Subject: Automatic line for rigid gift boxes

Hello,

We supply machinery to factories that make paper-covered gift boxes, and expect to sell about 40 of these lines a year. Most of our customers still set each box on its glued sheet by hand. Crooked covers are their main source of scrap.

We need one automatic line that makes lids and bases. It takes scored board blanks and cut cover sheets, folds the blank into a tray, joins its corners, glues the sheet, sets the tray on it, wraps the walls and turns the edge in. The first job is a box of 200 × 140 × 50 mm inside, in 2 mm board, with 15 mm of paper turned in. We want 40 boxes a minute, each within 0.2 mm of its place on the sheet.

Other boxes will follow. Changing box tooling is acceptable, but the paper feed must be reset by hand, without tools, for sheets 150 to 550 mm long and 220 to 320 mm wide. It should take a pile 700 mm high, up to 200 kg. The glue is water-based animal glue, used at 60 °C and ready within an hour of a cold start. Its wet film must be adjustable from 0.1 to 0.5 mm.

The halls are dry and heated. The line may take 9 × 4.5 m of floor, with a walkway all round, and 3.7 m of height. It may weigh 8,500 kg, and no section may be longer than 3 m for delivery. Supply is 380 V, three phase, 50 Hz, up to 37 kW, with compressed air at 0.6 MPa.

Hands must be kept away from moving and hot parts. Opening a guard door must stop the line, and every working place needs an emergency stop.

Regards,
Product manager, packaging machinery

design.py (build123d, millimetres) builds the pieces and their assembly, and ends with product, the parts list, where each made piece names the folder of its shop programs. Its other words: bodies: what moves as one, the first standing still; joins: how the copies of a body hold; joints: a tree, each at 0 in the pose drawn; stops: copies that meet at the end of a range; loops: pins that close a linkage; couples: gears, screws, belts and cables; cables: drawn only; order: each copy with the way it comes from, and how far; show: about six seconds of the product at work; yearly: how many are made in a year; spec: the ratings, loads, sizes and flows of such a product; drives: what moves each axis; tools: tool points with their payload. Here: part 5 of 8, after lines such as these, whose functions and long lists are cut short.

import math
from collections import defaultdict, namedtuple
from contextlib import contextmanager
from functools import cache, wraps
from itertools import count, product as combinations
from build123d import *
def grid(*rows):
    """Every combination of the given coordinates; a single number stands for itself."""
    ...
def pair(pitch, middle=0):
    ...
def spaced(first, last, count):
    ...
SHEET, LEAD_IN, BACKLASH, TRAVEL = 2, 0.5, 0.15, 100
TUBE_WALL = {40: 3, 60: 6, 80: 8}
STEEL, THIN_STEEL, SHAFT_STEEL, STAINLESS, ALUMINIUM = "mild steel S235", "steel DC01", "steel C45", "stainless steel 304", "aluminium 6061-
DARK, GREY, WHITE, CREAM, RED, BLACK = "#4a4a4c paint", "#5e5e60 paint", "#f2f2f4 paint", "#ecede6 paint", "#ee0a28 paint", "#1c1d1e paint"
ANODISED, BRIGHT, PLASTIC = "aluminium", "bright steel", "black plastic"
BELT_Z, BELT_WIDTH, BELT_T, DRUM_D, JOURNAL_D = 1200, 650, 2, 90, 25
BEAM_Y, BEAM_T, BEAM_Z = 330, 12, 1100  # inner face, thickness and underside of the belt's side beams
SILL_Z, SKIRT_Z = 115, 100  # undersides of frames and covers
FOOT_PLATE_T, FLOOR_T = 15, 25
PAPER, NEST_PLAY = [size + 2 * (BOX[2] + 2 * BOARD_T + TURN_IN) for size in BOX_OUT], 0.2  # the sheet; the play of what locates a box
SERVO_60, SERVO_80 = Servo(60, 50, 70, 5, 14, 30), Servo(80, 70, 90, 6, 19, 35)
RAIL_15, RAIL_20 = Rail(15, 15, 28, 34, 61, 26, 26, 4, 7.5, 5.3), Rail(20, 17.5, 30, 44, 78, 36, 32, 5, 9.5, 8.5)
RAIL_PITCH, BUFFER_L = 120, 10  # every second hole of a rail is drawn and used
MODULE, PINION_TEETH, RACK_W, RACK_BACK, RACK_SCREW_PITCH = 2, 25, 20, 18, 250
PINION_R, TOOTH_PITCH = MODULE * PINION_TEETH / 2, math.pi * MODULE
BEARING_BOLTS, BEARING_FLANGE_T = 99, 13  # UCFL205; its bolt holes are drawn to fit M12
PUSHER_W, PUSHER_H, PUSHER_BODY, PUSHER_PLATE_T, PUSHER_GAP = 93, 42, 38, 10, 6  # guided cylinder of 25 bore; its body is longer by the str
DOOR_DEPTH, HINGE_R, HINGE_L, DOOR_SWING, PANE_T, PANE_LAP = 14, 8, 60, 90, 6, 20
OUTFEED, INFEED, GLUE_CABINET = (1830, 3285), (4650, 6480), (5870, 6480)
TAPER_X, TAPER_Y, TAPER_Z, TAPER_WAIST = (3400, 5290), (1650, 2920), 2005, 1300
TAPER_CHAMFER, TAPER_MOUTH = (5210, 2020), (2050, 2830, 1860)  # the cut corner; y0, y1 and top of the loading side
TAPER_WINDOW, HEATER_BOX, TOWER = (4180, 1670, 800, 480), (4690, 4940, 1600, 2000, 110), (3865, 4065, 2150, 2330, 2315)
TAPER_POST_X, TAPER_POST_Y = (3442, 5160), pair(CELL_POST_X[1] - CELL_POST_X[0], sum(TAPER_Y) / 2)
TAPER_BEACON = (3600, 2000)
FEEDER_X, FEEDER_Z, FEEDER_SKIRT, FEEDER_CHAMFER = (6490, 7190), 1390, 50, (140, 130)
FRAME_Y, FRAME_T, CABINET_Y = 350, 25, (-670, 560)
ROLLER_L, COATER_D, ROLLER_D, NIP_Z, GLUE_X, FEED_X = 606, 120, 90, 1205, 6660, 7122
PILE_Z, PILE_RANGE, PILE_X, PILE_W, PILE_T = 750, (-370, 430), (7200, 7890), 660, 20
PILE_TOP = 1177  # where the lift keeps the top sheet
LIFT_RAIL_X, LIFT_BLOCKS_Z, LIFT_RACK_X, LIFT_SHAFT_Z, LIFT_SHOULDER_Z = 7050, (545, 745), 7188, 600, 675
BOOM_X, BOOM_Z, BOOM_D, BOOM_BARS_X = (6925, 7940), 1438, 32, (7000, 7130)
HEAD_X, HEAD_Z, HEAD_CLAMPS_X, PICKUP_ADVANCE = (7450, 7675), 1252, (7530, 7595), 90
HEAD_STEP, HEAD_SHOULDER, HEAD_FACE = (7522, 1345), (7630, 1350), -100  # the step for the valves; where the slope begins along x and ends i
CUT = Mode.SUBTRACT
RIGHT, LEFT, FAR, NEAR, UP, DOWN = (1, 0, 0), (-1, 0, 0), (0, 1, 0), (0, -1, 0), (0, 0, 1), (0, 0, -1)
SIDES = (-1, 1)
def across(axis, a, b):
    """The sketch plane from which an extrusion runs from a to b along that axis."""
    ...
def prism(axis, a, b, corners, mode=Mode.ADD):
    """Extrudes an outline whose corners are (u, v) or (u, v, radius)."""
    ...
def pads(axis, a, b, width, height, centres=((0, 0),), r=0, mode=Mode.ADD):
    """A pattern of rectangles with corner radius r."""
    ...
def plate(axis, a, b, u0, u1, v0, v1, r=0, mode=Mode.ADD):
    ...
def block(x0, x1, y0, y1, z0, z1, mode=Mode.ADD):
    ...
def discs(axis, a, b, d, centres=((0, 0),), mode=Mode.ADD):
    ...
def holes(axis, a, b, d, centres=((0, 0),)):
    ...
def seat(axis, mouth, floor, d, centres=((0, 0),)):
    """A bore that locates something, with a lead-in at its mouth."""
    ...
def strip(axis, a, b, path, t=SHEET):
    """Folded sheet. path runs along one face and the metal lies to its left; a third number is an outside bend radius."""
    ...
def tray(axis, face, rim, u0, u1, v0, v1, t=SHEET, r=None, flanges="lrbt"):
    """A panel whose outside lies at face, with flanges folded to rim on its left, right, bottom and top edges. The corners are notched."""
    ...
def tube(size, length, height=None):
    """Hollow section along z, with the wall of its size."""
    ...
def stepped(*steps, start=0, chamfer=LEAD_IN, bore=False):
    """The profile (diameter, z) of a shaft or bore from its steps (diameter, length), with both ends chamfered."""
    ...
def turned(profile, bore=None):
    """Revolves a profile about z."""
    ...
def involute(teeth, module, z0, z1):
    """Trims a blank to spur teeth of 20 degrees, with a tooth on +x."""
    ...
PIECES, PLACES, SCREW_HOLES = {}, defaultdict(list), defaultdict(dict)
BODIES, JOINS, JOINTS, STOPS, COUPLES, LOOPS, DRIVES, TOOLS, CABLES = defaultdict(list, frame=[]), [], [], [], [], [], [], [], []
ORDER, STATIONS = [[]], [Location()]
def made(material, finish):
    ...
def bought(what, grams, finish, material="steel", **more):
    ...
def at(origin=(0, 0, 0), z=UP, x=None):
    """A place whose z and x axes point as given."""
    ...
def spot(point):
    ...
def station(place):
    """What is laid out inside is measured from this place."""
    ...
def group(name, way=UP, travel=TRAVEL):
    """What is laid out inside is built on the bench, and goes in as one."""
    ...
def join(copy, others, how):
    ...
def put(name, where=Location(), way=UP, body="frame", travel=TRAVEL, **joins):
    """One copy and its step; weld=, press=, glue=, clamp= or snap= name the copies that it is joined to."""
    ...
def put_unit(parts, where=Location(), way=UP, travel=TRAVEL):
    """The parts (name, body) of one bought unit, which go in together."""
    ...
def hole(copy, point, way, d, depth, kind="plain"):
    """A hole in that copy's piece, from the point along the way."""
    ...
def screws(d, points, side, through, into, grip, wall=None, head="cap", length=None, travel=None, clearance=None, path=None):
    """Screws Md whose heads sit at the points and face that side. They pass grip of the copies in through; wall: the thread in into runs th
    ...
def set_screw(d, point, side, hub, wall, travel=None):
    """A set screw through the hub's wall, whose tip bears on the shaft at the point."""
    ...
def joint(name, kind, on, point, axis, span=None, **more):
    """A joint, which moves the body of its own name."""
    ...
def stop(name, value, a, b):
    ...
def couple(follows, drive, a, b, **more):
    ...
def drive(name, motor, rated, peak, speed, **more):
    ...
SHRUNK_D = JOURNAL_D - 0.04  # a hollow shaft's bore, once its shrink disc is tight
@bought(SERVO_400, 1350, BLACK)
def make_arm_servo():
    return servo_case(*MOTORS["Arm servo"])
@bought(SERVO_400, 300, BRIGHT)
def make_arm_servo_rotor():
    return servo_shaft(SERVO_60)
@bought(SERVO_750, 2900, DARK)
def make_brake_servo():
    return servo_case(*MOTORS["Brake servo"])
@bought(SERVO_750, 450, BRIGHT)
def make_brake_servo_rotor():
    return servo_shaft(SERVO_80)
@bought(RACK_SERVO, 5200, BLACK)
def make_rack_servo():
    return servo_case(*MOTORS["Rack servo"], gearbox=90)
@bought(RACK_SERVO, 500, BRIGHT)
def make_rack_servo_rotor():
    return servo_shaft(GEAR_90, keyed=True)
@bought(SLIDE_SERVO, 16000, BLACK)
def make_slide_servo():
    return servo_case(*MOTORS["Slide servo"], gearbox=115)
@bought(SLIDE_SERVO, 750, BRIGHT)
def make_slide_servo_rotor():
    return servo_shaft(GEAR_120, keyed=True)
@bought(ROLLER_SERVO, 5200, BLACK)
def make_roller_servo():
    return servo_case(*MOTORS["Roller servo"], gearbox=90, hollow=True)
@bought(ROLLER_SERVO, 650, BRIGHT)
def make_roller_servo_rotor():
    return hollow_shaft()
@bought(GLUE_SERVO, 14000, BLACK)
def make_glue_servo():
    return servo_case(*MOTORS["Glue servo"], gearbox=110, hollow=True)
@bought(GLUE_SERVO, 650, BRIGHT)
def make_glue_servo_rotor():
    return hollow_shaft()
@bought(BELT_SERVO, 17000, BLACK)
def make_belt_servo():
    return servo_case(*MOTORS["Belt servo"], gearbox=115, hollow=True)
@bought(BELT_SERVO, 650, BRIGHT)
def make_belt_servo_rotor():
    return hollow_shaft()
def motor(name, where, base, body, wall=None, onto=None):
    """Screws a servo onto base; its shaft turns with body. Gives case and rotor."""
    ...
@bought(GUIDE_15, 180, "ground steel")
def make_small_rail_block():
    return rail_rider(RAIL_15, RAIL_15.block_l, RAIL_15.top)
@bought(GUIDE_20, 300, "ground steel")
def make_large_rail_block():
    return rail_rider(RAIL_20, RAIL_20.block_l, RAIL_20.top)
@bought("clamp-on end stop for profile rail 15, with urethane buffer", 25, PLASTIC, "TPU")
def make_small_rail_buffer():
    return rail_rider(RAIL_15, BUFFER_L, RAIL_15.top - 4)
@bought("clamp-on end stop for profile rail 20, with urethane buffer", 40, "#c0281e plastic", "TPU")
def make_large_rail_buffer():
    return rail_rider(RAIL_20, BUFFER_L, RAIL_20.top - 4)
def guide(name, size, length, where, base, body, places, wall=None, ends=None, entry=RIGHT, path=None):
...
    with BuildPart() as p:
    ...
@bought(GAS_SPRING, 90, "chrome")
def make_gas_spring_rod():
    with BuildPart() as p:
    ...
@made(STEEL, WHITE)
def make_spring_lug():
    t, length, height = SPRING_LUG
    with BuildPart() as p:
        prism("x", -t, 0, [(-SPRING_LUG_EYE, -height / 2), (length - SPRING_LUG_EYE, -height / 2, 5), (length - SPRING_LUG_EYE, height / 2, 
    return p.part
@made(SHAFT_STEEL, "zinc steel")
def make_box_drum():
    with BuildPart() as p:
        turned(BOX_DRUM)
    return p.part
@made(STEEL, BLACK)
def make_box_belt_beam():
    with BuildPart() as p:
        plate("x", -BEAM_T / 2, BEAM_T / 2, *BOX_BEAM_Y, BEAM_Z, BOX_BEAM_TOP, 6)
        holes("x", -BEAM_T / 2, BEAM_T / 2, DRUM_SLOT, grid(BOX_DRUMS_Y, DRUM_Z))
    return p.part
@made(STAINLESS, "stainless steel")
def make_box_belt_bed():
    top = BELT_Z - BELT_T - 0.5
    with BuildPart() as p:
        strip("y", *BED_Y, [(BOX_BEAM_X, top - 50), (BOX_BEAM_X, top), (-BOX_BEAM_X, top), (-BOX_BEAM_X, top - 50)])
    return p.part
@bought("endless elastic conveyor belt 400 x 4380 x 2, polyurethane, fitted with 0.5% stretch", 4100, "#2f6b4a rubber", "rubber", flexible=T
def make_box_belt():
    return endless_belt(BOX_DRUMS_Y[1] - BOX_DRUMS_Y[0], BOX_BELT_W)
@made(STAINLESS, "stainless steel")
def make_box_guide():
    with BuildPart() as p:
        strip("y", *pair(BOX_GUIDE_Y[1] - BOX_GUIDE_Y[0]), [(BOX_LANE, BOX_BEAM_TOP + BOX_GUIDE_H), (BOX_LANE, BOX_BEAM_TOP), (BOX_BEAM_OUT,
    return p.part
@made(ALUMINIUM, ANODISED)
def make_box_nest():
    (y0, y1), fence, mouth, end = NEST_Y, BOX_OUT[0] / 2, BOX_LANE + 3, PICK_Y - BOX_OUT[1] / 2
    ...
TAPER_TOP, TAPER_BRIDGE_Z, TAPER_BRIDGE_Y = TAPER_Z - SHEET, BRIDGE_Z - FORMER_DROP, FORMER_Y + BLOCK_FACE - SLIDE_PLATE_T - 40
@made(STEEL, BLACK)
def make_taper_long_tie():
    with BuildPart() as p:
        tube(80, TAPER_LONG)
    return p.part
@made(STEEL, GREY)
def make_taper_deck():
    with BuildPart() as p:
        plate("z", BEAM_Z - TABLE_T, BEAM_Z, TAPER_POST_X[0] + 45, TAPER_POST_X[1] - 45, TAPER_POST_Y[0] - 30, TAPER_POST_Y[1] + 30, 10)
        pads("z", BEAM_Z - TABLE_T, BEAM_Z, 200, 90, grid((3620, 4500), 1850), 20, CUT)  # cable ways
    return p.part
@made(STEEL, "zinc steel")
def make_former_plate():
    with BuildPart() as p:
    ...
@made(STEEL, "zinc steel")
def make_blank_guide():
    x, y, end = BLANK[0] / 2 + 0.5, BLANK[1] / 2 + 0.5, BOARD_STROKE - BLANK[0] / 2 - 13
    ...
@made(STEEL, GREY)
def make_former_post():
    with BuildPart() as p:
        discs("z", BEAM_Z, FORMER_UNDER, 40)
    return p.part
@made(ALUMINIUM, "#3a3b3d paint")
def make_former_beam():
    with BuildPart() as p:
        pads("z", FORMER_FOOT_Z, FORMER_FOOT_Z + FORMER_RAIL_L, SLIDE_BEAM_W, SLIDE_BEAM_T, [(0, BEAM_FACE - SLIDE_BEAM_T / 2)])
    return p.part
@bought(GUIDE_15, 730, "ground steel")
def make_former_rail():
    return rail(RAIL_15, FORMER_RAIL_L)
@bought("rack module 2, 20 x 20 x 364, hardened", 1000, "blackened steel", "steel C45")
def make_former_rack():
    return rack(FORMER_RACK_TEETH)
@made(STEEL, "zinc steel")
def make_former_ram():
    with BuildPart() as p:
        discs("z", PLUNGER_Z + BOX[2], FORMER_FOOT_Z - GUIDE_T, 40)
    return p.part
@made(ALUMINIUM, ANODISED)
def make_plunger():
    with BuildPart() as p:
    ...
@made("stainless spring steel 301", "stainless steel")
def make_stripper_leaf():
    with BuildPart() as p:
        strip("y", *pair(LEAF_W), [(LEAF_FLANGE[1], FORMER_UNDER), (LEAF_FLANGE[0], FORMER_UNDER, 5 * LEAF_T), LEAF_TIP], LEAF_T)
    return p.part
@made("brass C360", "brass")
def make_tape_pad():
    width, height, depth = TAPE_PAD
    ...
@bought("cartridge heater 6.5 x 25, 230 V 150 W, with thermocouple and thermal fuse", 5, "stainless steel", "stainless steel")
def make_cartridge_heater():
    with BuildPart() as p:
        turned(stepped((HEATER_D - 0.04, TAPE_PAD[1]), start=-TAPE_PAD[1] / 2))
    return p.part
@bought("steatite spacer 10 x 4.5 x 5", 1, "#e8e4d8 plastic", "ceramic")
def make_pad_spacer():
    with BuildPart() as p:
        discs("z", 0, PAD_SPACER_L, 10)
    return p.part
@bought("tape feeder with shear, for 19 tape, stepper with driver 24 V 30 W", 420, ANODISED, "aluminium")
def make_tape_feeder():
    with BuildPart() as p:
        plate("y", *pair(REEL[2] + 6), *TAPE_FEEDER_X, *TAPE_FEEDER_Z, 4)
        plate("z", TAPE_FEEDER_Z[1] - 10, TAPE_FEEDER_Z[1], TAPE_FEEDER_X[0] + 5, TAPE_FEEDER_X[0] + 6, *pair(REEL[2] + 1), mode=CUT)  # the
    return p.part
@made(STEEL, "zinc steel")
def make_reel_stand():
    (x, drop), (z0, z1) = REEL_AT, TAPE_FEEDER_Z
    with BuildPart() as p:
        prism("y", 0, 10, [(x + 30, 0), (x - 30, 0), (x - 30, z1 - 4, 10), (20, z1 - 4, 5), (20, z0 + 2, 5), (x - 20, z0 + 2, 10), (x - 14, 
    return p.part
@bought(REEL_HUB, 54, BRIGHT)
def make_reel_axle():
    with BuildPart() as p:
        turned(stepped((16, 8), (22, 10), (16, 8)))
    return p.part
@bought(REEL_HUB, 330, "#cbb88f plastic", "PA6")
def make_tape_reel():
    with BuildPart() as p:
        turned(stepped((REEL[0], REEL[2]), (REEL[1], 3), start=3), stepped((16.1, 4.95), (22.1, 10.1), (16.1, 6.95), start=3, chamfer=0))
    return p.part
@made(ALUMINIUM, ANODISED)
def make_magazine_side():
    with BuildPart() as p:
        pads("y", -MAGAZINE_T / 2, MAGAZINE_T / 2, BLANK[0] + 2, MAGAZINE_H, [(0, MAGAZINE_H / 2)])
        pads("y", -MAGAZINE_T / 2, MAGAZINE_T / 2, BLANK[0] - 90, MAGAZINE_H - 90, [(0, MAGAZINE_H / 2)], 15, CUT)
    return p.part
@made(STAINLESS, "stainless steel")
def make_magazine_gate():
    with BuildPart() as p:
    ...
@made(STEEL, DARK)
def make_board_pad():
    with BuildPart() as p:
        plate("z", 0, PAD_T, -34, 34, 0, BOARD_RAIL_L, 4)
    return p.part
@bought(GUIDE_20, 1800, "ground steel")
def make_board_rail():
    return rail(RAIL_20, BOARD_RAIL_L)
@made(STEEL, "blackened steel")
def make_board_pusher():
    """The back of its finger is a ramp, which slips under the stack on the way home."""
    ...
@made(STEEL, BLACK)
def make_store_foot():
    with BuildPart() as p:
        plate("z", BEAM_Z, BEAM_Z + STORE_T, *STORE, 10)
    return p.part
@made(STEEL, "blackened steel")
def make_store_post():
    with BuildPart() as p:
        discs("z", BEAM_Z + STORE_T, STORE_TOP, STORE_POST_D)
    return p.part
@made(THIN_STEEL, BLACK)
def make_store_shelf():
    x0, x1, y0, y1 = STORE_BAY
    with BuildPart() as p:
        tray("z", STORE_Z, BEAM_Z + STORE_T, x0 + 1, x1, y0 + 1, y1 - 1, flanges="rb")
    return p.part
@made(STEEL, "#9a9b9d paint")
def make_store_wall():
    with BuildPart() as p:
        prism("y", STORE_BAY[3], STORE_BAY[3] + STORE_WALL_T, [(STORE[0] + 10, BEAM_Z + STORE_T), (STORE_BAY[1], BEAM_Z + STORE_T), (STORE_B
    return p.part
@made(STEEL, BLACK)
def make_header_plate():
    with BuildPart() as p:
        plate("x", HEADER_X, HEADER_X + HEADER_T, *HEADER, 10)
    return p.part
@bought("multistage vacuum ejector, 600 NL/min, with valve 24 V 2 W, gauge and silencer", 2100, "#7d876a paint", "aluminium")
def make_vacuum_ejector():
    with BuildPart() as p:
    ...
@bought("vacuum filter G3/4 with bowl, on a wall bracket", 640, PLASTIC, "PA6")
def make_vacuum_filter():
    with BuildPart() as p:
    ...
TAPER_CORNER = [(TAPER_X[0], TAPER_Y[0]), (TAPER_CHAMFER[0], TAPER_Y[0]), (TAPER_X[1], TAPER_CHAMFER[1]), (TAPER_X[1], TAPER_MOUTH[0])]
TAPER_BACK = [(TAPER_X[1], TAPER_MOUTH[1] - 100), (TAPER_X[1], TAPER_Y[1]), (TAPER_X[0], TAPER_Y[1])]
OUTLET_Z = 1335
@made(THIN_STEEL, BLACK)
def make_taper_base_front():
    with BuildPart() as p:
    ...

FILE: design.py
@made(THIN_STEEL, BLACK)
def make_taper_base_back():
    with BuildPart() as p:
        strip("z", SKIRT_Z, TAPER_WAIST, TAPER_BACK)
    return p.part


@made(THIN_STEEL, BLACK)
def make_taper_base_end():
    with BuildPart() as p:
        plate("x", TAPER_X[1] - SHEET, TAPER_X[1], TAPER_MOUTH[0], TAPER_BACK[0][1], SKIRT_Z, BEAM_Z)
    return p.part


@made(THIN_STEEL, WHITE)
def make_taper_left_side():
    with BuildPart() as p:
        plate("x", TAPER_X[0], TAPER_X[0] + SHEET, TAPER_Y[0] + 4, TAPER_Y[1] - 4, SKIRT_Z, TAPER_TOP - 1, 3)
    return p.part


@made(THIN_STEEL, WHITE)
def make_taper_hood_front():
    with BuildPart() as p:
        strip("z", TAPER_WAIST, TAPER_TOP, TAPER_CORNER)
        plate("y", TAPER_Y[0], TAPER_Y[0] + SHEET, *BOX_WAY, BEAM_Z, OUTLET_Z, 6, CUT)
        pads("y", TAPER_Y[0], TAPER_Y[0] + SHEET, *TAPER_WINDOW[2:], [TAPER_WINDOW[:2]], 14, CUT)
    return p.part


@made(THIN_STEEL, WHITE)
def make_taper_hood_back():
    with BuildPart() as p:
        strip("z", TAPER_WAIST, TAPER_TOP, TAPER_BACK)
    return p.part


@made(THIN_STEEL, WHITE)
def make_taper_lintel():
    with BuildPart() as p:
        plate("x", TAPER_X[1] - SHEET, TAPER_X[1], TAPER_MOUTH[0], TAPER_BACK[0][1], TAPER_MOUTH[2], TAPER_TOP)
    return p.part


@made(THIN_STEEL, WHITE)
def make_taper_roof():
    with BuildPart() as p:
        prism("z", TAPER_TOP, TAPER_Z, [(*c, 4) for c in TAPER_CORNER[:3] + TAPER_BACK[1:]])
        plate("z", TAPER_TOP, TAPER_Z, TOWER[0] + 10, TOWER[1] - 10, TOWER[2] + 10, TOWER[3] - 10, 6, CUT)
    return p.part


@made("PC", "clear")
def make_taper_window():
    return pane(*TAPER_WINDOW[2:])


@made(THIN_STEEL, WHITE)
def make_tower():
    x0, x1, y0, y1, top = TOWER
    with BuildPart() as p:
        strip("y", y0, y1, [(x1, TAPER_Z), (x1, top), (x0, top, 50), (x0, TAPER_Z)])
    return p.part


@made(THIN_STEEL, WHITE)
def make_tower_side():
    x0, x1, _, _, top = TOWER
    with BuildPart() as p:
        prism("y", -SHEET / 2, SHEET / 2, [(x1, TAPER_Z), (x1, top, 4), (x0, top, 50), (x0, TAPER_Z)])
    return p.part


@made(THIN_STEEL, WHITE)
def make_heater_box():
    x0, x1, z0, z1, depth = HEATER_BOX
    with BuildPart() as p:
        tray("y", TAPER_Y[0] - depth, TAPER_Y[0], x0, x1, z0, z1)
        pads("y", TAPER_Y[0] - depth, TAPER_Y[0] - depth + SHEET, 50, 8, grid(spaced(x0 + 70, x1 - 70, 3), spaced(z0 + 60, z0 + 160, 6)), 3, CUT)
    return p.part


@bought("heater controller, 4 zones with solid state relays, 230 V 4 A", 900, "#3c3f44 plastic", "ABS V0")
def make_heater_controller():
    with BuildPart() as p:
        pads("z", 0, 6, 160, 190, r=4)
        pads("z", 6, 70, 160, 150, r=4)
    return p.part


def taper_covers(frame):
    wall, posts = TUBE_WALL[80], frame.posts
    with group("taper base", NEAR, 1300):
        front = put("Taper base front")
        put("Taper base end", way=RIGHT, weld=front)
    back = put("Taper base back", way=FAR, travel=220)
    with group("taper hood", UP, 1050):
        roof = put("Taper roof")
        hood = [put(name, way=DOWN, weld=roof) for name in ("Taper hood front", "Taper hood back")]
        put("Taper lintel", way=RIGHT, weld=hood + [roof])
        tower = put("Tower", weld=roof)
        for s, y in zip(SIDES, TOWER[2:4]):
            put("Tower side", Pos(0, y + s * SHEET / 2, 0), (0, s, 0), travel=20, weld=[tower, roof])
        x, z = sum(HEATER_BOX[:2]) / 2, sum(HEATER_BOX[2:4]) / 2
        controller = put("Heater controller", at((x, TAPER_Y[0], z), NEAR), NEAR, travel=20)
        screws(4, grid(pair(120, x), TAPER_Y[0] - 6, pair(172, z)), NEAR, controller, hood[0], 6, SHEET, "button")
        put("Heater box", way=NEAR, weld=hood[0])
    for x in TAPER_POST_X:
        for y, face, way, upper, lower in zip(TAPER_POST_Y, TAPER_Y, (NEAR, FAR), hood, (front, back)):
            cover_screws(grid(x, face, (260, 1240)), way, lower, posts[x, y], wall)
            cover_screws(grid(x, face, (1380, 1900)), way, upper, posts[x, y], wall)
    put("Taper window", Pos(TAPER_WINDOW[0], TAPER_Y[0] - PANE_T, TAPER_WINDOW[1]), NEAR, travel=10, glue=hood[0])
    left = put("Taper left side", way=LEFT, travel=20)
    for y in TAPER_POST_Y:
        cover_screws(grid(TAPER_X[0], y, (260, 1240, 1900)), LEFT, left, posts[TAPER_POST_X[0], y], wall)
    keys = buttons(grid(TAPER_X[1], TAPER_MOUTH[1] - 40, (1480, 1560, 1640)), RIGHT, hood[1]) + buttons([(TAPER_X[1], TAPER_MOUTH[1] - 40, 1740)], RIGHT, hood[1], "Stop button")
    return keys + buttons([(*TAPER_BEACON, TAPER_Z)], UP, roof, "Stem lamp") + [controller]


# ---------------------------------------------------------------- Feeder and gluer: frame

FRAME_OUT, FRAME_TOP, BAR_T, TOE = FRAME_Y + FRAME_T, FEEDER_Z - SHEET - 20, 20, (7290, 60, 125)
FRAME_X, OUTRIGGERS_X, GLUE_BAR_X = (FEEDER_X[0] + SHEET, FEEDER_X[1] - SHEET), (FEEDER_X[0] + SHEET + 40, FEEDER_X[1] - SHEET - 40), 6712
TIE_BARS, GUIDE_GRID_T, GUIDE_BAR_H = [(6560, 280), (6560, 940), (6940, 280), (6940, 940), (7250, 92)], 8, 40
MESH = (COATER_D + ROLLER_D) / 2
COATER_AT = (GLUE_X, NIP_Z + COATER_D / 2)
ROLLERS_AT = {"glue rollers": COATER_AT, "metering roller": (GLUE_X + MESH, COATER_AT[1]), "pressure roller": (GLUE_X, COATER_AT[1] - MESH),
              "feed rollers": (FEED_X, NIP_Z - ROLLER_D / 2), "nip roller": (FEED_X, NIP_Z + ROLLER_D / 2)}
THROW, ECCENTRIC_D, GAP_RANGE = 1, 62, (-8, 25)  # two eccentrics set the metering gap from 0.06 to 0.62
GAP_AXIS = (ROLLERS_AT["metering roller"][0], COATER_AT[1] + THROW)
LINK_X, LINK_Z = (INFEED[1] + FRAME_X[0]) / 2, 1224
FeederFrame = namedtuple("FeederFrame", "plates outriggers lift bars shelf servos limits")


@made(STEEL, BLACK)
def make_side_plate():
    (x0, x1), (toe_x, toe_z0, toe_z1) = FRAME_X, TOE
    outline = [(x0, SILL_Z - 20, 5), (7050, SILL_Z - 20, 20), (7110, toe_z0, 20), (toe_x, toe_z0, 8), (toe_x, toe_z1, 20), (x1, toe_z1, 3), (x1, FRAME_TOP, 3),
               (x0 + FEEDER_CHAMFER[0] - 15, FRAME_TOP, 10), (x0, FEEDER_Z - FEEDER_CHAMFER[1] - 6, 10)]
    with BuildPart() as p:
        prism("y", -FRAME_T / 2, FRAME_T / 2, outline)
        holes("y", -FRAME_T / 2, FRAME_T / 2, DRUM_SLOT, list(ROLLERS_AT.values()))
        seat("y", -FRAME_T / 2, FRAME_T / 2, ECCENTRIC_D, [GAP_AXIS])
        pads("y", -FRAME_T / 2, FRAME_T / 2, 160, 70, [(6740, 270), (6940, 1305)], 30, CUT)  # cable ways
    return p.part


@made(STEEL, BLACK)
def make_near_outrigger():
    with BuildPart() as p:
        tube(80, -CABINET_Y[0] - FRAME_OUT - 2 * SHEET)
    return p.part


@made(STEEL, BLACK)
def make_far_outrigger():
    with BuildPart() as p:
        tube(80, CABINET_Y[1] - FRAME_OUT - 2 * SHEET)
    return p.part


@made(STEEL, BLACK)
def make_pump_shelf():
    with BuildPart() as p:
        plate("z", SILL_Z + 80, SILL_Z + 80 + FLOOR_T, OUTRIGGERS_X[0] - 20, OUTRIGGERS_X[1] + 20, CABINET_Y[0] + 10, -FRAME_OUT - 5, 8)
    return p.part


@made(STEEL, BLACK)
def make_tie_bar():
    with BuildPart() as p:
        discs("z", -FRAME_Y, FRAME_Y, 50)
    return p.part


@bought("levelling foot M12 x 65, base 50, 800 kg", 130, "zinc steel", threads=[{"male": True, "d": 12, "pitch": 1.75, "from": [0, 0, TOE[1]], "to": [0, 0, TOE[1] + 18]}])
def make_toe_foot():
    with BuildPart() as p:
        turned([(50, 0), (50, 8), (22, 16), (12, 20), (12, TOE[1] + 18)])
    return p.part


@made(STEEL, "#b4b6b8 paint")
def make_top_bar():
    with BuildPart() as p:
        pads("z", 0, BAR_T, 70, 2 * FRAME_OUT + 90, r=4)
        holes("z", 0, BAR_T, 20)
    return p.part


# ---------------------------------------------------------------- Feeder and gluer: rollers

ROLLER_JOURNAL_L, ROLLER_GAP, SLEEVE_T, GEAR_W, GEAR_HUB = 135, 0.2, 5, 16, (44, 12)
FINGER_AT, FINGERS, FINGER_T, FINGER_ANGLE, FINGER_GAP = (GLUE_X - 88, COATER_AT[1] - 3), 7, 3, 38, 0.2  # the tips stand so far past the nip
# A belt carries the sheet from each nip to within 120 of the next, the length of the shortest sheet.
SHEET_BELT_T, SHEET_BELT_W, IDLER_D, NIP_SQUEEZE = 1, 590, 30, 0.4
BELT_ROLLER_D = ROLLER_D - ROLLER_GAP - 2 * SHEET_BELT_T
IDLER_RISE, IDLERS_X = (BELT_ROLLER_D - IDLER_D) / 2, {"feed rollers": GLUE_X + 62, "pressure roller": GLUE_X - 150}


def roller_profile(d):
    return stepped((JOURNAL_D, ROLLER_JOURNAL_L), (d, ROLLER_L), (JOURNAL_D, ROLLER_JOURNAL_L), start=-ROLLER_L / 2 - ROLLER_JOURNAL_L)


GAP_BEARING_D, GAP_BEARING_W, GAP_BEARING_RING = 47, 12, 32  # bearing 6005
BEARING_PRESS = 0.02  # its seat is so much under its outer ring
GAP_SEAT_D = GAP_BEARING_D - BEARING_PRESS
NECK_L = FRAME_OUT - GAP_BEARING_W - ROLLER_L / 2
COATER, ROLLER_CORE = roller_profile(COATER_D - ROLLER_GAP), roller_profile(ROLLER_D - 2 * SLEEVE_T)
ROLLER = stepped((JOURNAL_D, ROLLER_JOURNAL_L - NECK_L), (30, NECK_L), (ROLLER_D - ROLLER_GAP, ROLLER_L), (30, NECK_L), (JOURNAL_D, ROLLER_JOURNAL_L - NECK_L), start=-ROLLER_L / 2 - ROLLER_JOURNAL_L)


@made(SHAFT_STEEL, "chrome")
def make_coating_roller():
    with BuildPart() as p:
        turned(COATER)
    return p.part


@made(SHAFT_STEEL, "chrome")
def make_roller():
    with BuildPart() as p:
        turned(ROLLER)
    return p.part


BELT_ROLLER = roller_profile(BELT_ROLLER_D)


@made(SHAFT_STEEL, "chrome")
def make_belt_roller():
    with BuildPart() as p:
        turned(BELT_ROLLER)
    return p.part


@made(SHAFT_STEEL, "zinc steel")
def make_nip_roller_core():
    with BuildPart() as p:
        turned(ROLLER_CORE)
    return p.part


@bought("roller sleeve 91 x 80 x 596, nitrile, 60 Shore A", 950, "#b5472f rubber", "rubber NBR")
def make_nip_roller_sleeve():
    with BuildPart() as p:
        turned(stepped((ROLLER_D + ROLLER_GAP + 2 * NIP_SQUEEZE, ROLLER_L - 10), start=5 - ROLLER_L / 2), stepped((ROLLER_D - 2 * SLEEVE_T + 0.1, ROLLER_L - 10), start=5 - ROLLER_L / 2, chamfer=0))
    return p.part


def gear_blank(d):
    return stepped((d + 2 * MODULE, GEAR_W), GEAR_HUB, chamfer=0), stepped((JOURNAL_D, GEAR_W + GEAR_HUB[1]), bore=True)


@made(SHAFT_STEEL, "blackened steel")
def make_coater_gear():
    with BuildPart() as p:
        turned(*gear_blank(COATER_D))
        involute(COATER_D // MODULE, MODULE, 0, GEAR_W)
    return p.part


@made(SHAFT_STEEL, "blackened steel")
def make_roller_gear():
    with BuildPart() as p:
        turned(*gear_blank(ROLLER_D))
        involute(ROLLER_D // MODULE, MODULE, 0, GEAR_W)
    return p.part


@made(STAINLESS, "stainless steel")
def make_finger_shaft():
    with BuildPart() as p:
        discs("z", -FRAME_Y, FRAME_Y, 16)
    return p.part


@made(STAINLESS, "stainless steel")
def make_stripping_finger():
    r, a = (COATER_D - ROLLER_GAP) / 2 + FINGER_GAP, math.radians(FINGER_ANGLE)
    tip = (GLUE_X - r * math.sin(a) - FINGER_AT[0], COATER_AT[1] - r * math.cos(a) - FINGER_AT[1])
    with BuildPart() as p:
        prism("y", -FINGER_T / 2, FINGER_T / 2, [(-15, 15, 12), (-15, -22, 12), (10, -50, 10), tip, (22, -24, 10), (15, 15, 12)])
        holes("y", -FINGER_T / 2, FINGER_T / 2, 16.3)
    return p.part


IDLER = "stainless idler roller 30 x 600 on ball bearings, axle 700 tapped M8"


@bought(IDLER, 950, BRIGHT)
def make_idler_axle():
    with BuildPart() as p:
        turned(stepped((14, 70), (18, 2 * FRAME_Y - 140), (14, 70), start=-FRAME_Y))
    return p.part


@bought(IDLER, 700, "stainless steel", "stainless steel")
def make_idler():
    with BuildPart() as p:
        turned(stepped((IDLER_D, 600), start=-300), stepped((14.1, 19.95), (18.1, 2 * FRAME_Y - 139.9), (14.1, 19.95), start=-300, chamfer=0))
    return p.part


def idler_offset(body):
    return Vector(IDLERS_X[body] - ROLLERS_AT[body][0], 0, IDLER_RISE)


def thin_belt(body):
    return open_belt(idler_offset(body).length, BELT_ROLLER_D, IDLER_D, SHEET_BELT_T, *pair(SHEET_BELT_W))


@bought("endless elastic belt 590 x 980 x 1, polyurethane, fitted with 1% stretch", 680, "#2f6b4a rubber", "rubber", flexible=True)
def make_feed_belt():
    return thin_belt("feed rollers")


@bought("endless elastic belt 590 x 490 x 1, polyurethane, fitted with 1% stretch", 340, "#2f6b4a rubber", "rubber", flexible=True)
def make_delivery_belt():
    return thin_belt("pressure roller")


def sheet_belt(name, body, roller):
    """A roller's belt and its idler. Gives the idler's axle."""
    start, idling = roller.place.position, name.lower() + " idler"
    centre = tuple(start + idler_offset(body))
    axle, idler = put_unit([("Idler axle", "frame"), ("Idler", idling)], at(centre, FAR), FAR, 20)
    joint(idling, "hinge", "frame", centre, NEAR if start.X == FEED_X else FAR)
    couple(idling, body, idler, roller, belt=fit_belt(name, at(start, FAR, tuple(idler_offset(body)))).name)
    return axle


GAP_LEVER_T, GAP_LEVER_R, GAP_TIE_ANGLE, GAP_LOCK_ANGLE, LEVER_STUD = 12, 66, 52, 25, 24
DAM_X, DAM_T, DAM_PLAY, DRIP_AT, OVERFLOW_AT = (6684, 6742), 12, 0.1, (6696, 1215), (6722, 1300)
TRAY_X, TRAY_Z, DRAIN_X, SPIGOT = (GLUE_X - 110, GLUE_X + 190), (1050, 1095), GLUE_X - 20, (24, 2, 35)


def on_gap_lever(angle, r=GAP_LEVER_R):
    return r * math.cos(math.radians(angle)), r * math.sin(math.radians(angle))


@made(ALUMINIUM, ANODISED)
def make_eccentric():
    """A boss that turns in the side plate, with its lever on the plate's inner face, y = 0. It has a slot for either hand."""
    first, last = (GAP_LOCK_ANGLE - value for value in GAP_RANGE[::-1])
    play, half = math.degrees(0.1 / GAP_LEVER_R), [(28, -40, 30), (80, -14, 10), (80, 48, 30), (48, 80, 30)]
    with BuildPart() as p:
        prism("y", -GAP_LEVER_T, 0, half + [(-u, v, r) for u, v, r in half[::-1]])
        discs("y", 0, FRAME_T, ECCENTRIC_D - 0.06)
        holes("y", -GAP_LEVER_T, FRAME_T, GAP_BEARING_D - 5, [(0, -THROW)])
        seat("y", FRAME_T, FRAME_T - GAP_BEARING_W, GAP_SEAT_D, [(0, -THROW)])
        with BuildSketch(across("y", -GAP_LEVER_T, 0)):
            SlotArc(Edge.make_three_point_arc(*map(on_gap_lever, spaced(first + play, last - play, 3))), 8.2)
            mirror(about=Plane.YZ)
        extrude(amount=GAP_LEVER_T, dir=NEAR, mode=CUT)
    return p.part


@made(STAINLESS, "stainless steel")
def make_gap_rod():
    with BuildPart() as p:
        discs("z", GAP_LEVER_T - FRAME_Y, FRAME_Y - GAP_LEVER_T, 16)
    return p.part

PIECES["Gap bearing"], PIECES["Gap bearing ring"] = {"bought": "BEARING 6005"}, {"bought": "BEARING 6005"}


@cache
def make_gap_bearing():
    with BuildPart() as p:
        turned(stepped((GAP_BEARING_D, GAP_BEARING_W), chamfer=0.6), stepped((GAP_BEARING_RING + 0.1, GAP_BEARING_W), chamfer=0))
    return p.part


@cache
def make_gap_bearing_ring():
    with BuildPart() as p:
        turned(stepped((GAP_BEARING_RING, GAP_BEARING_W), chamfer=0), stepped((JOURNAL_D, GAP_BEARING_W), chamfer=0))
    return p.part


def clamping_lever(stud_l, height, reach):
    with BuildPart() as p:
        turned([(8, -stud_l), (8, 0), (17, 0), (17, height - 16), (20, height - 15), (20, height - 2), (16, height)])
        prism("y", -5, 5, [(5, height - 15), (reach, height - 6, 3), (reach, height + 2, 3), (5, height - 1)])
    return p.part


@bought("clamping lever 70 with a stud M8 x 24", 70, PLASTIC, "zinc", threads=stud(8, LEVER_STUD))
def make_clamping_lever():
    return clamping_lever(LEVER_STUD, 26, 70)


@made("acetal (POM)", "#e9e9e4 plastic")
def make_end_dam():
    """Lies against the rollers' ends and closes the glue's wedge; what creeps past runs off its point into the tray."""
    (x0, x1), top = DAM_X, FRAME_TOP - SHEET
    with BuildPart() as p:
        prism("y", *pair(DAM_T), [(x0, top), (x0, DRIP_AT[1] + 20, 10), (*DRIP_AT, 2), (x1, COATER_AT[1] - 15, 10), (x1, top)])
    return p.part


@made(STAINLESS, "stainless steel")
def make_glue_guard():
    """Closes the metering nip to within 6 of both rollers."""
    x0, x1, z, y = GLUE_X, GLUE_X + MESH, COATER_AT[1] + 6, FRAME_Y - GAP_LEVER_T - 3
    with BuildPart() as p:
        strip("y", -y, y, [(x1, z + ROLLER_D / 2), (x1, FRAME_TOP), (x0, FRAME_TOP), (x0, z + COATER_D / 2)])
        holes("z", FRAME_TOP - SHEET, FRAME_TOP, 22, [(GLUE_BAR_X, 0)])
    return p.part


TRAY_LINE = [(-FRAME_Y, TRAY_Z[1]), (-FRAME_Y, TRAY_Z[0], 2 * SHEET), (FRAME_Y, TRAY_Z[0], 2 * SHEET), (FRAME_Y, TRAY_Z[1])]


@made(STAINLESS, "stainless steel")
def make_drip_tray():
    with BuildPart() as p:
        strip("x", *TRAY_X, TRAY_LINE)
        holes("z", TRAY_Z[0], TRAY_Z[0] + SHEET, SPIGOT[0] - 2 * SPIGOT[1], [(DRAIN_X, 0)])
    return p.part


@made(STAINLESS, "stainless steel")
def make_drip_tray_end():
    with BuildPart() as p:
        prism("x", *pair(SHEET), TRAY_LINE)
    return p.part


@made(STAINLESS, "stainless steel")
def make_drain_spigot():
    d, wall, length = SPIGOT
    with BuildPart() as p:
        discs("z", -length, 0, d)
        holes("z", -length, 0, d - 2 * wall)
    return p.part


@bought("glue cock G1/2 with feed pipe, flanged", 420, "#cfd0c8 plastic", "stainless steel")
def make_glue_cock():
    with BuildPart() as p:
        pads("z", 0, 6, 40, 90, r=6)
        discs("z", -45, 30, 18)
        discs("x", -50, 24, 28, [(0, 32)])
        block(-8, 70, -7, 7, 45, 51)
    return p.part


def glue_gap(name, levers, plates, roller):
    """The metering roller's bearings, and the two clamping levers that keep its setting."""
    (x, z), (u, v) = GAP_AXIS, on_gap_lever(GAP_LOCK_ANGLE)
    for s in SIDES:
        outer, inner = put_unit([("Gap bearing", name), ("Gap bearing ring", roller.body)], at((x, s * (FRAME_OUT - GAP_BEARING_W), z - THROW), (0, s, 0)), (0, s, 0), 90)
        join(outer, levers[s], "press")
        join(inner, roller, "press")
        hole(plates[s], (x + u, s * FRAME_Y, z + v), (0, s, 0), 8, FRAME_T, "through")
        lock = put("Clamping lever", at((x + u, s * (FRAME_Y - GAP_LEVER_T), z + v), (0, -s, 0)), (0, -s, 0), travel=LEVER_STUD + 2)
    joint(name, "hinge", "frame", (x, 0, z), NEAR, GAP_RANGE, holds_by=[lock.name, levers[1].name])
    for value in GAP_RANGE:
        stop(name, value, levers[1], lock)


def feeder_frame():
    """The rollers are trapped between the side plates as these go together."""
    plates, outriggers, lift, rollers, limits = {}, {}, {}, {}, []

    def side_frame(s, name, reach):
        with group("side frame", (0, s, 0), ROLLER_JOURNAL_L):
            plates[s] = put("Side plate", Pos(0, s * (FRAME_Y + FRAME_T / 2), 0))
            outriggers[s] = [member(f"{name} outrigger", (x, s * FRAME_OUT, SILL_Z + 40), (0, s, 0), (0, s, 0), [plates[s]]) for x in OUTRIGGERS_X]
            feet(*((rigger, x, reach - s * 45) for rigger, x in zip(outriggers[s], OUTRIGGERS_X)))
            toe = (TOE[0] - 16, s * (FRAME_Y + FRAME_T / 2), 0)
            hole(plates[s], (*toe[:2], TOE[1]), UP, 12, 22, "blind")
            put("Toe foot", Pos(*toe), DOWN, travel=20)
            lift[s] = lift_guide(s, plates[s])
            if s > 0:
                limits.extend(sensor((LIFT_RAIL_X + 50, FRAME_Y, z), NEAR, plates[s], x=DOWN) for z in LIFT_LIMITS_Z)

    side_frame(-1, "Near", CABINET_Y[0])
    shelf = put("Pump shelf", weld=outriggers[-1])
    bars = [put("Tie bar", at((x, 0, z), FAR), FAR, travel=20) for x, z in TIE_BARS]
    (u, v), gap = on_gap_lever(GAP_TIE_ANGLE), "glue gap"
    tie = (GAP_AXIS[0] + u, 0, GAP_AXIS[1] + v)
    with group("gap lever", FAR, 40):
        levers = {-1: put("Eccentric", Location((GAP_AXIS[0], -FRAME_Y, GAP_AXIS[1]), (0, 0, 180)), body=gap)}
        gap_rod = put("Gap rod", at(tie, FAR), FAR, gap, 20)
        screws(6, [(tie[0], -FRAME_Y, tie[2])], NEAR, levers[-1], gap_rod, GAP_LEVER_T, head="sunk")
    for (body, (x, z)), name in zip(ROLLERS_AT.items(), ("Coating roller", "Roller", "Belt roller", "Belt roller", "Nip roller core")):
        rollers[body] = put(name, at((x, 0, z), FAR), FAR, body, ROLLER_JOURNAL_L)
        joint(body, "hinge", gap if name == "Roller" else "frame", (x, 0, z), NEAR if x == FEED_X else FAR)
    put("Nip roller sleeve", at((x, 0, z), FAR), FAR, body, ROLLER_L + ROLLER_JOURNAL_L, glue=rollers[body])
    axles = [sheet_belt(name, body, rollers[body]) for name, body in (("Feed belt", "feed rollers"), ("Delivery belt", "pressure roller"))]
    with group("fingers", FAR, 20):
        comb = put("Finger shaft", at((FINGER_AT[0], 0, FINGER_AT[1]), FAR))
        for y in spaced(-250, 250, FINGERS):
            put("Stripping finger", Pos(FINGER_AT[0], y, FINGER_AT[1]), FAR, travel=FRAME_Y - y + 5, weld=comb)
    levers[1] = put("Eccentric", Pos(GAP_AXIS[0], FRAME_Y, GAP_AXIS[1]), FAR, gap, ROLLER_JOURNAL_L)
    screws(6, [(tie[0], FRAME_Y, tie[2])], FAR, levers[1], gap_rod, GAP_LEVER_T, head="sunk")
    side_frame(1, "Far", CABINET_Y[1])
    glue_gap(gap, levers, plates, rollers["metering roller"])
    for s in SIDES:
        for bar, (x, z) in zip(bars, TIE_BARS):
            screws(12, [(x, s * FRAME_OUT, z)], (0, s, 0), plates[s], bar, FRAME_T, length=40)
        for shaft in (comb, *axles):  # the comb is turned to set its tips, then clamped
            screws(8, [(shaft.place.position.X, s * FRAME_OUT, shaft.place.position.Z)], (0, s, 0), plates[s], shaft, FRAME_T)
    servos, gears = [], {}
    for body, (x, z) in ROLLERS_AT.items():
        for s in SIDES:
            if s < 0 and body.endswith("rollers"):
                name, torque = ("Glue servo", 30) if body == "glue rollers" else ("Roller servo", 11)
                servos.append(motor(name, at((x, -FRAME_OUT, z), FAR, DOWN), plates[s], body, FRAME_T, rollers[body]))
                drive(body, servos[-1], torque, 3 * torque, 1300)
            elif body != "metering roller":
                flange_bearing(at((x, s * FRAME_OUT, z), (0, s, 0)), plates[s], FRAME_T, rollers[body], 75)
    for body, facing in zip(ROLLERS_AT, (RIGHT, RIGHT, DOWN, UP, UP)):
        x, z = ROLLERS_AT[body]
        with station(at((x, FRAME_OUT + 40, z), FAR, facing)):
            gears[body] = put("Coater gear" if body == "glue rollers" else "Roller gear", body=body, travel=35)
            set_screw(6, (0, JOURNAL_D / 2, GEAR_W + GEAR_HUB[1] / 2), FAR, gears[body], (GEAR_HUB[0] - JOURNAL_D) / 2)
    for body, driver, d in (("metering roller", "glue rollers", COATER_D), ("pressure roller", "glue rollers", COATER_D), ("nip roller", "feed rollers", ROLLER_D)):
        couple(body, driver, gears[body], gears[driver], ratio=-d / ROLLER_D)
    with group("drip tray", LEFT, 420):
        pan = put("Drip tray")
        for s, x in zip(SIDES, TRAY_X):
            put("Drip tray end", Pos(x + s * SHEET / 2, 0, 0), (s, 0, 0), travel=10, weld=pan)
        put("Drain spigot", Pos(DRAIN_X, 0, TRAY_Z[0]), DOWN, travel=10, weld=pan)
    for s in SIDES:
        for x in pair(240, GLUE_X + 40):
            screws(6, [(x, s * (FRAME_Y - SHEET), 1078)], (0, -s, 0), pan, plates[s], SHEET, FRAME_T, path=[(0, -25 * s, 0), (0, 0, 25), (TRAY_X[1] + 70 - x, 0, 0), (0, 0, 400)])
    with group("glue bar", UP, 170):
        tops = [put("Top bar", Pos(GLUE_BAR_X, 0, FRAME_TOP))]
        cover_screws(grid(GLUE_BAR_X, pair(500), FRAME_TOP - SHEET), DOWN, guard := put("Glue guard", way=DOWN, travel=10), tops[0], None)
        for s in SIDES:
            y = ROLLER_L / 2 + DAM_PLAY + DAM_T / 2
            dam = put("End dam", Pos(0, s * y, 0), DOWN, travel=70)
            screws(6, grid(pair(36, GLUE_BAR_X), s * y, FRAME_TOP + BAR_T), UP, [tops[0], guard], dam, BAR_T + SHEET)
            swivel_elbow((OVERFLOW_AT[0], s * (y + DAM_T / 2), OVERFLOW_AT[1]), (0, s, 0), DOWN, dam, DAM_T)  # keeps the glue below the metering roller's crown
    tops += [put("Top bar", Pos(x, 0, FRAME_TOP), travel=20) for x in BOOM_BARS_X]
    for bar in tops:
        for s in SIDES:
            screws(8, grid(pair(40, bar.place.position.X), s * (FRAME_Y + FRAME_T / 2), FRAME_TOP + BAR_T), UP, bar, plates[s], BAR_T, length=30)
    cock = put("Glue cock", Pos(GLUE_BAR_X, 0, FRAME_TOP + BAR_T), travel=50)
    screws(5, grid(GLUE_BAR_X, pair(76), FRAME_TOP + BAR_T + 6), UP, cock, tops[0], 6, BAR_T)
    return FeederFrame(plates, outriggers, lift, tops, shelf, [case for case, _ in servos], limits)


def feeder_links(beams):
    """They line the gluer up with the belt, and hold the feeder down against a full pile."""
    links = [put("Fish plate", Pos(LINK_X, s * (BEAM_OUT + FISH_T / 2), LINK_Z), (0, s, 0), travel=10) for s in SIDES]
    for s, link, side_beam in zip(SIDES, links, beams):
        screws(8, grid([LINK_X - dx for dx in FISH_HOLES], s * FRAME_Y, LINK_Z), (0, s, 0), link, side_beam, FISH_T, BEAM_T)
    return links


def tie_feeder(links, plates):
    for s, link in zip(SIDES, links):
        screws(8, grid([LINK_X + dx for dx in FISH_HOLES], s * BEAM_OUT, LINK_Z), (0, -s, 0), link, plates[s], FISH_T, FRAME_T)


# ---------------------------------------------------------------- Feeder: pile lift
# The table's own worm gear motor turns a cross shaft, whose pinions climb two racks.

CHEEK_T, LIFT_SHAFT_X, WORM_BOX, PIN_D = 15, LIFT_RACK_X + PINION_R, (110, 90, 120), 8
CHEEK_OUT, LIFT_SHAFT_HALF, TABLE_UNDER = FRAME_Y - RAIL_20.top, FRAME_Y + PINION_HUB_L, PILE_Z - PILE_T
LIFT_RAIL_Z = LIFT_BLOCKS_Z[0] + PILE_RANGE[0] - RAIL_20.block_l / 2 - BUFFER_L - 4
LIFT_LIMITS_Z = (LIFT_BLOCKS_Z[0] + PILE_RANGE[0] - 15, LIFT_SHOULDER_Z + PILE_RANGE[1] - 8)  # their sensors see the cheek just before the buffers
WORM_MOTOR = "worm gear motor 750 W 380 V, 100:1, 14 rpm, 250 N m, hollow shaft 25 with shrink disc, brake 8 N m"


PIECES["Cross pin"] = {"bought": f"ISO2338 {PIN_D}x{PINION_HUB_D}"}


@cache
def make_cross_pin():
    with BuildPart() as p:
        turned(stepped((PIN_D, PINION_HUB_D)))
    return p.part


@made(SHAFT_STEEL, BRIGHT)
def make_lift_shaft():
    with BuildPart() as p:
        discs("z", -LIFT_SHAFT_HALF, LIFT_SHAFT_HALF, JOURNAL_D)
    return p.part


@made(STEEL, "#7c7d80 paint")
def make_lift_cheek():
    x, (z0, z1), root = LIFT_RAIL_X - 30, LIFT_BLOCKS_Z, PILE_X[0]
    outline = [(x, z0 - 36, 8), (x + 70, z0 - 36, 20), (x + 130, z0 + 5, 20), (root + 85, z0 + 5, 20), (root + 110, TABLE_UNDER - 62, 40), (root + 360, TABLE_UNDER - 55, 10), (root + 375, TABLE_UNDER - 32, 20),
               (root + 540, TABLE_UNDER - 16, 5), (root + 540, TABLE_UNDER), (root, TABLE_UNDER), (root, LIFT_SHOULDER_Z, 15), (x + 60, LIFT_SHOULDER_Z, 10), (x + 60, z1 + 32, 8), (x, z1 + 32, 8)]
    with BuildPart() as p:
        prism("y", -CHEEK_T / 2, CHEEK_T / 2, outline)
        holes("y", -CHEEK_T / 2, CHEEK_T / 2, DRUM_SLOT, [(LIFT_SHAFT_X, LIFT_SHAFT_Z)])
    return p.part


@made(STEEL, "#7c7d80 paint")
def make_lift_cross_plate():
    with BuildPart() as p:
        plate("z", 0, CHEEK_T, PILE_X[0], PILE_X[0] + 100, CHEEK_T - CHEEK_OUT, CHEEK_OUT - CHEEK_T)
    return p.part


@bought(WORM_MOTOR, 14500, "#1428c8 paint", "aluminium")
def make_lift_motor():
    length, width, height = WORM_BOX
    with BuildPart() as p:
        pads("y", -width / 2, width / 2, length, height, r=10)
        discs("x", length / 2, 80, 100)
        discs("x", 80, 280, 116)
        discs("x", 280, 345, 120)
        block(110, 200, -92, -50, -70, 20)
        holes("y", -width / 2, width / 2, 40.1)
        holes("y", -15, 15, 70.1)
    return p.part


@bought(WORM_MOTOR, 1100, BRIGHT)
def make_lift_motor_wheel():
    with BuildPart() as p:
        discs("y", -WORM_BOX[1] / 2, WORM_BOX[1] / 2, 40)
        discs("y", -14.95, 14.95, 70)
        holes("y", -WORM_BOX[1] / 2, WORM_BOX[1] / 2, SHRUNK_D)
    return p.part


@made("plywood", "#c5cab8 paint")
def make_pile_table():
    (x0, x1), y = PILE_X, PILE_W / 2
    with BuildPart() as p:
        prism("z", TABLE_UNDER, PILE_Z, [(x0, -y, 5), (x1 - 150, -y, 20), (x1, 130 - y, 20), (x1, y - 130, 20), (x1 - 150, y, 20), (x0, y, 5)])
    return p.part


LAY_X, LAY_UNDER, GUIDE_SILL_Z, GUIDE_ROD_D, GUIDE_RODS_Y = FRAME_X[1] + GUIDE_GRID_T, PILE_TOP - GUIDE_BAR_H, TOE[2] + 4, 16, spaced(-210, 210, 4)
SIDE_LAY, SIDE_LAY_AT, SIDE_LAY_T, SIDE_LAY_RANGE = (80, 170, 70), (7255, -PAPER[1] / 2), 3, (-40, 40)  # length, reach and height; its middle and its face
LAY_PINS, INSERT_D = pair(32, -96), 12  # from the face: the clamping lever, the dowel


@made(STEEL, BLACK)
def make_pile_guide():
    """One is the sill; the other is the front lay, level with the top sheet."""
    with BuildPart() as p:
        plate("x", FRAME_X[1], LAY_X, 2 - FRAME_OUT, FRAME_OUT - 2, 0, GUIDE_BAR_H, 4)
    return p.part


@made(STAINLESS, "stainless steel")
def make_pile_rod():
    with BuildPart() as p:
        discs("z", GUIDE_SILL_Z + GUIDE_BAR_H, LAY_UNDER, GUIDE_ROD_D)
    return p.part


@made("brass C260", "brass")
def make_side_lay():
    length, reach, height = SIDE_LAY
    with BuildPart() as p:
        strip("x", *pair(length), [(-reach, 0), (0, 0), (0, height)], SIDE_LAY_T)
        with BuildSketch():
            with Locations((0, sum(LAY_PINS) / 2)):
                SlotOverall(LAY_PINS[1] - LAY_PINS[0] + SIDE_LAY_RANGE[1] - SIDE_LAY_RANGE[0] + PIN_D, PIN_D + 0.4, rotation=90)
        extrude(amount=SIDE_LAY_T, mode=CUT)
    return p.part


@bought("tall clamping lever 100 with a stud M8 x 18", 150, "#7a2f1c plastic", "zinc", threads=stud(8, 18))
def make_lay_lever():
    return clamping_lever(18, 90, 100)


@bought("threaded insert M8 for wood, 12 x 20, flanged", 12, "brass", "brass")
def make_table_insert():
    with BuildPart() as p:
        turned(stepped((20, 2), (INSERT_D - 0.1, PILE_T), start=-PILE_T - 2, chamfer=0))
    return p.part


def pile_table(cheeks):
    """The table with its side lay, an angle whose slot runs on a dowel and on the lever's stud."""
    name, body = "side lay", cheeks[1].body
    with group("pile table", UP, 40):
        table = put("Pile table", body=body)
        with station(Pos(*SIDE_LAY_AT, PILE_Z)):
            for y, d in zip(LAY_PINS, (INSERT_D, PIN_D + 0.1)):
                hole(table, (0, y, 0), DOWN, d, PILE_T)
            insert = put("Table insert", Pos(0, LAY_PINS[0], 0), DOWN, body, 25, glue=table)
            hole(insert, (0, LAY_PINS[0], 0), DOWN, 8, PILE_T + 2, "through")
            dowel = put("Cross pin", Pos(0, LAY_PINS[1], -PILE_T), UP, body, 25, glue=table)
    for s in SIDES:
        screws(6, grid(spaced(PILE_X[0] + 40, PILE_X[0] + 330, 3), s * (CHEEK_OUT - CHEEK_T / 2), PILE_Z), UP, table, cheeks[s], PILE_T, head="sunk")
    with station(Pos(*SIDE_LAY_AT, PILE_Z)):
        lay = put("Side lay", body=name, travel=20)
        lever = put("Lay lever", Pos(0, LAY_PINS[0], SIDE_LAY_T), UP, body, 20)
        joint(name, "slide", body, (0, 0, 0), FAR, SIDE_LAY_RANGE, holds_by=[lever.name, lay.name])
    for value, pin in zip(SIDE_LAY_RANGE, (dowel, lever)):
        stop(name, value, lay, pin)
    return table


@made(STAINLESS, "stainless steel")
def make_sheet_ramp():
    flange, length, angle = 27, 39, math.radians(55)
    with BuildPart() as p:
        strip("y", -300, 300, [(0, -flange), (0, 0), (-length * math.sin(angle), length * math.cos(angle))])
    return p.part


@made(THIN_STEEL, BLACK)
def make_nip_guard():
    with BuildPart() as p:
        plate("x", FRAME_X[1], FRAME_X[1] + SHEET, 2 - FRAME_OUT, FRAME_OUT - 2, PILE_TOP + 8, FRAME_TOP - 4, 4)  # leaves the sheet a slot of 8
    return p.part


def nip_guard(plates):
    guard = put("Nip guard", way=RIGHT, travel=10)
    for s in SIDES:
        cover_screws(grid(FRAME_X[1] + SHEET, s * (FRAME_Y + FRAME_T / 2), (NIP_Z + 10, FRAME_TOP - 25)), RIGHT, guard, plates[s], None)


def lift_guide(s, side_plate):
    """Gives the rail blocks and the rack on one side plate."""
    blocks = guide("Transfer rail", RAIL_20, TRANSFER_L, at((LIFT_RAIL_X, s * FRAME_Y, LIFT_RAIL_Z), (0, -s, 0), UP), side_plate, "pile lift", [z - LIFT_RAIL_Z for z in LIFT_BLOCKS_Z],
                   FRAME_T, [("pile lift", v, v) for v in PILE_RANGE], LEFT)
    below = int((50 - PILE_RANGE[0]) / TOOTH_PITCH)
    where = at((LIFT_RACK_X, s * FRAME_Y, LIFT_SHAFT_Z), (0, -s, 0), (0, 0, -s))
    return blocks, fit_rack("Transfer rack", TRANSFER_TEETH, below if s < 0 else TRANSFER_TEETH - 1 - below, where, side_plate, FRAME_T)


def pile_lift(frame):
    name, turning, plates, centre = "pile lift", "lift shaft", frame.plates, (LIFT_SHAFT_X, 0, LIFT_SHAFT_Z)
    with group("pile guide", RIGHT, 120):
        lay = put("Pile guide", Pos(0, 0, LAY_UNDER))
        rods = [put("Pile rod", Pos(LAY_X - GUIDE_ROD_D / 2, y, 0), DOWN, travel=20, weld=lay) for y in GUIDE_RODS_Y]
        sill = put("Pile guide", Pos(0, 0, GUIDE_SILL_Z), DOWN, travel=20, weld=rods)
        ramp = put("Sheet ramp", Pos(FRAME_X[1], 0, PILE_TOP - 1), LEFT, travel=10)
        screws(4, grid(FRAME_X[1] - SHEET, spaced(-200, 200, 3), PILE_TOP - 17), LEFT, ramp, lay, SHEET, GUIDE_GRID_T, "button")
    for s, (bar, z) in grid(SIDES, ((sill, GUIDE_SILL_Z), (lay, LAY_UNDER))):
        screws(6, [(LAY_X, s * (FRAME_Y + FRAME_T / 2), z + 10)], RIGHT, bar, plates[s], GUIDE_GRID_T, head="sunk")
    with group("lift carrier", RIGHT, 320):
        cheeks = {-1: put("Lift cheek", Pos(0, CHEEK_T / 2 - CHEEK_OUT, 0), body=name)}
        ties = [put("Lift cross plate", Pos(x, 0, z), FAR, name, weld=cheeks[-1]) for x, z in ((0, LIFT_SHAFT_Z + WORM_BOX[2] / 2), (270, TABLE_UNDER - CHEEK_T))]
        cheeks[1] = put("Lift cheek", Pos(0, CHEEK_OUT - CHEEK_T / 2, 0), FAR, name, weld=ties)
        unit = put_unit([("Lift motor", name), ("Lift motor wheel", turning)], Pos(*centre), DOWN)
        screws(8, grid(LIFT_SHAFT_X + 20, pair(60), LIFT_SHAFT_Z + WORM_BOX[2] / 2 + CHEEK_T), UP, ties[0], unit[0], CHEEK_T)
        inner = []
        for s in SIDES:
            with station(at((LIFT_SHAFT_X, s * (CHEEK_OUT - CHEEK_T), LIFT_SHAFT_Z), (0, -s, 0), (s, 0, 0))):
                housing, ring_ = put_unit([("Flange bearing", name), ("Flange bearing ring", turning)], travel=30)
                screws(12, grid(pair(BEARING_BOLTS), 0, BEARING_FLANGE_T), UP, housing, cheeks[s], BEARING_FLANGE_T, CHEEK_T, length=25)
                inner.append((STATIONS[-1], ring_))
        shaft = put("Lift shaft", at(centre, FAR), FAR, turning, 2 * LIFT_SHAFT_HALF, press=unit[1])
        for where, ring_ in inner:
            with station(STATIONS[-1].inverse() * where):
                set_screw(6, (0, JOURNAL_D / 2, 31), FAR, ring_, 4.35)
        wheels = {}
        for s in SIDES:
            wheels[s] = put("Lift pinion", at((LIFT_SHAFT_X, s * FRAME_Y, LIFT_SHAFT_Z), (0, -s, 0), LEFT), (0, s, 0), turning, 40)
            mouth = (LIFT_SHAFT_X, s * (FRAME_Y + PINION_HUB_L / 2), LIFT_SHAFT_Z - PINION_HUB_D / 2)
            for part in (wheels[s], shaft):
                hole(part, mouth, UP, PIN_D, PINION_HUB_D)
            put("Cross pin", Pos(*mouth), UP, turning, PINION_HUB_D + 10, press=wheels[s])
    for s in SIDES:
        onto_blocks(RAIL_20, frame.lift[s][0], cheeks[s], CHEEK_T)
    table = pile_table(cheeks)
    joint(name, "slide", "frame", centre, UP, PILE_RANGE)
    joint(turning, "hinge", name, centre, FAR)
    couple(turning, name, wheels[1], frame.lift[1][1], ratio=-math.degrees(1 / PINION_R))
    drive(name, unit, 8000, 14000, 36, brake=True)
    TOOLS.append({"on": table.name, "at": spot((PILE_X[0] + 330, 0, PILE_Z)), "payload_kg": 510})
    return unit[0]


# ---------------------------------------------------------------- Feeder: boom and suction head

# The head is slid along the boom until its cups stand at the sheet's rear edge. They lift it past a leaf, a foot comes down on the pile,
# two nozzles float the sheet on air, and the crank carries it forward into the feed rollers.

BOOM_BASE, BOOM_BLOCK, HEAD_PLATE_T = FRAME_TOP + BAR_T, (60, 70, 92), 15
HEAD_MID, HEAD_UNDER, HEAD_Y, SLIDER_T, CRANK_Z = 7535, FRAME_TOP + BAR_T - HEAD_PLATE_T, (-56, 96), 10, 1300
SLIDER_UNDER, HEAD_RAIL_L, YOKE_Y, FOLLOWER_D = HEAD_UNDER - RAIL_15.top - SLIDER_T, 160, 50, 16
PICKUP_X, PICKUP_Y, SUCKER_ARM_T, SUCKER_BAR_T, SUCKERS_Y = HEAD_MID + PICKUP_ADVANCE / 2, YOKE_Y - PUSHER_H / 2, 20, 14, (-58, 0, 58)
PAPER_END, SHORTEST_SHEET = LAY_X + PAPER[0], 120
SUCKERS_X, HEAD_RANGE = PAPER_END - 20, (SHORTEST_SHEET - PAPER[0], BOOM_X[1] - HEAD_CLAMPS_X[1] - BOOM_BLOCK[0] / 2)
HOUSING_WALL, VALVE_BASE, VALVE_SCREWS, AIR_INLET_Z = 4, (66, 40), grid(pair(52), 0), 1317
VALVES_AT = ((HEAD_X[0] + HEAD_STEP[0]) / 2, HEAD_FACE + 22, HEAD_STEP[1])
HANGER_Y, HANGER_TOP, SEPARATOR_AT, SEPARATOR_D, NOZZLE_TILT, NOZZLES_Y = (-30, -20), (7604, 7630), (7590, 1198), 12, 15, pair(124)
HANGER_HOLE_D = SEPARATOR_D + 0.2
SEPARATOR_BLOCK, SEPARATOR_LEAF_T, LEAF_LAP = (23, 12, 16), 0.5, 6  # ahead of the rod, round it, and along it; the leaf lies so far over the pile
FOOT_STROKE, FOOT_TILT, FOOT_L, FOOT_LAP, FOOT_CYLINDER_SIZE = 20, 50, 50, 10, (42, 17, 66)
FOOT_FACE = FOOT_CYLINDER_SIZE[2] + 10
CRANK_PROFILE = stepped((PICKUP_ADVANCE + 20, 10), (36, 14)), stepped((SERVO_80.shaft, 24), bore=True)
BOOM_WALL, BOOM_BORE = BOOM_BASE + BOOM_BLOCK[2] - BOOM_Z - BOOM_D / 2, BOOM_D + 0.1
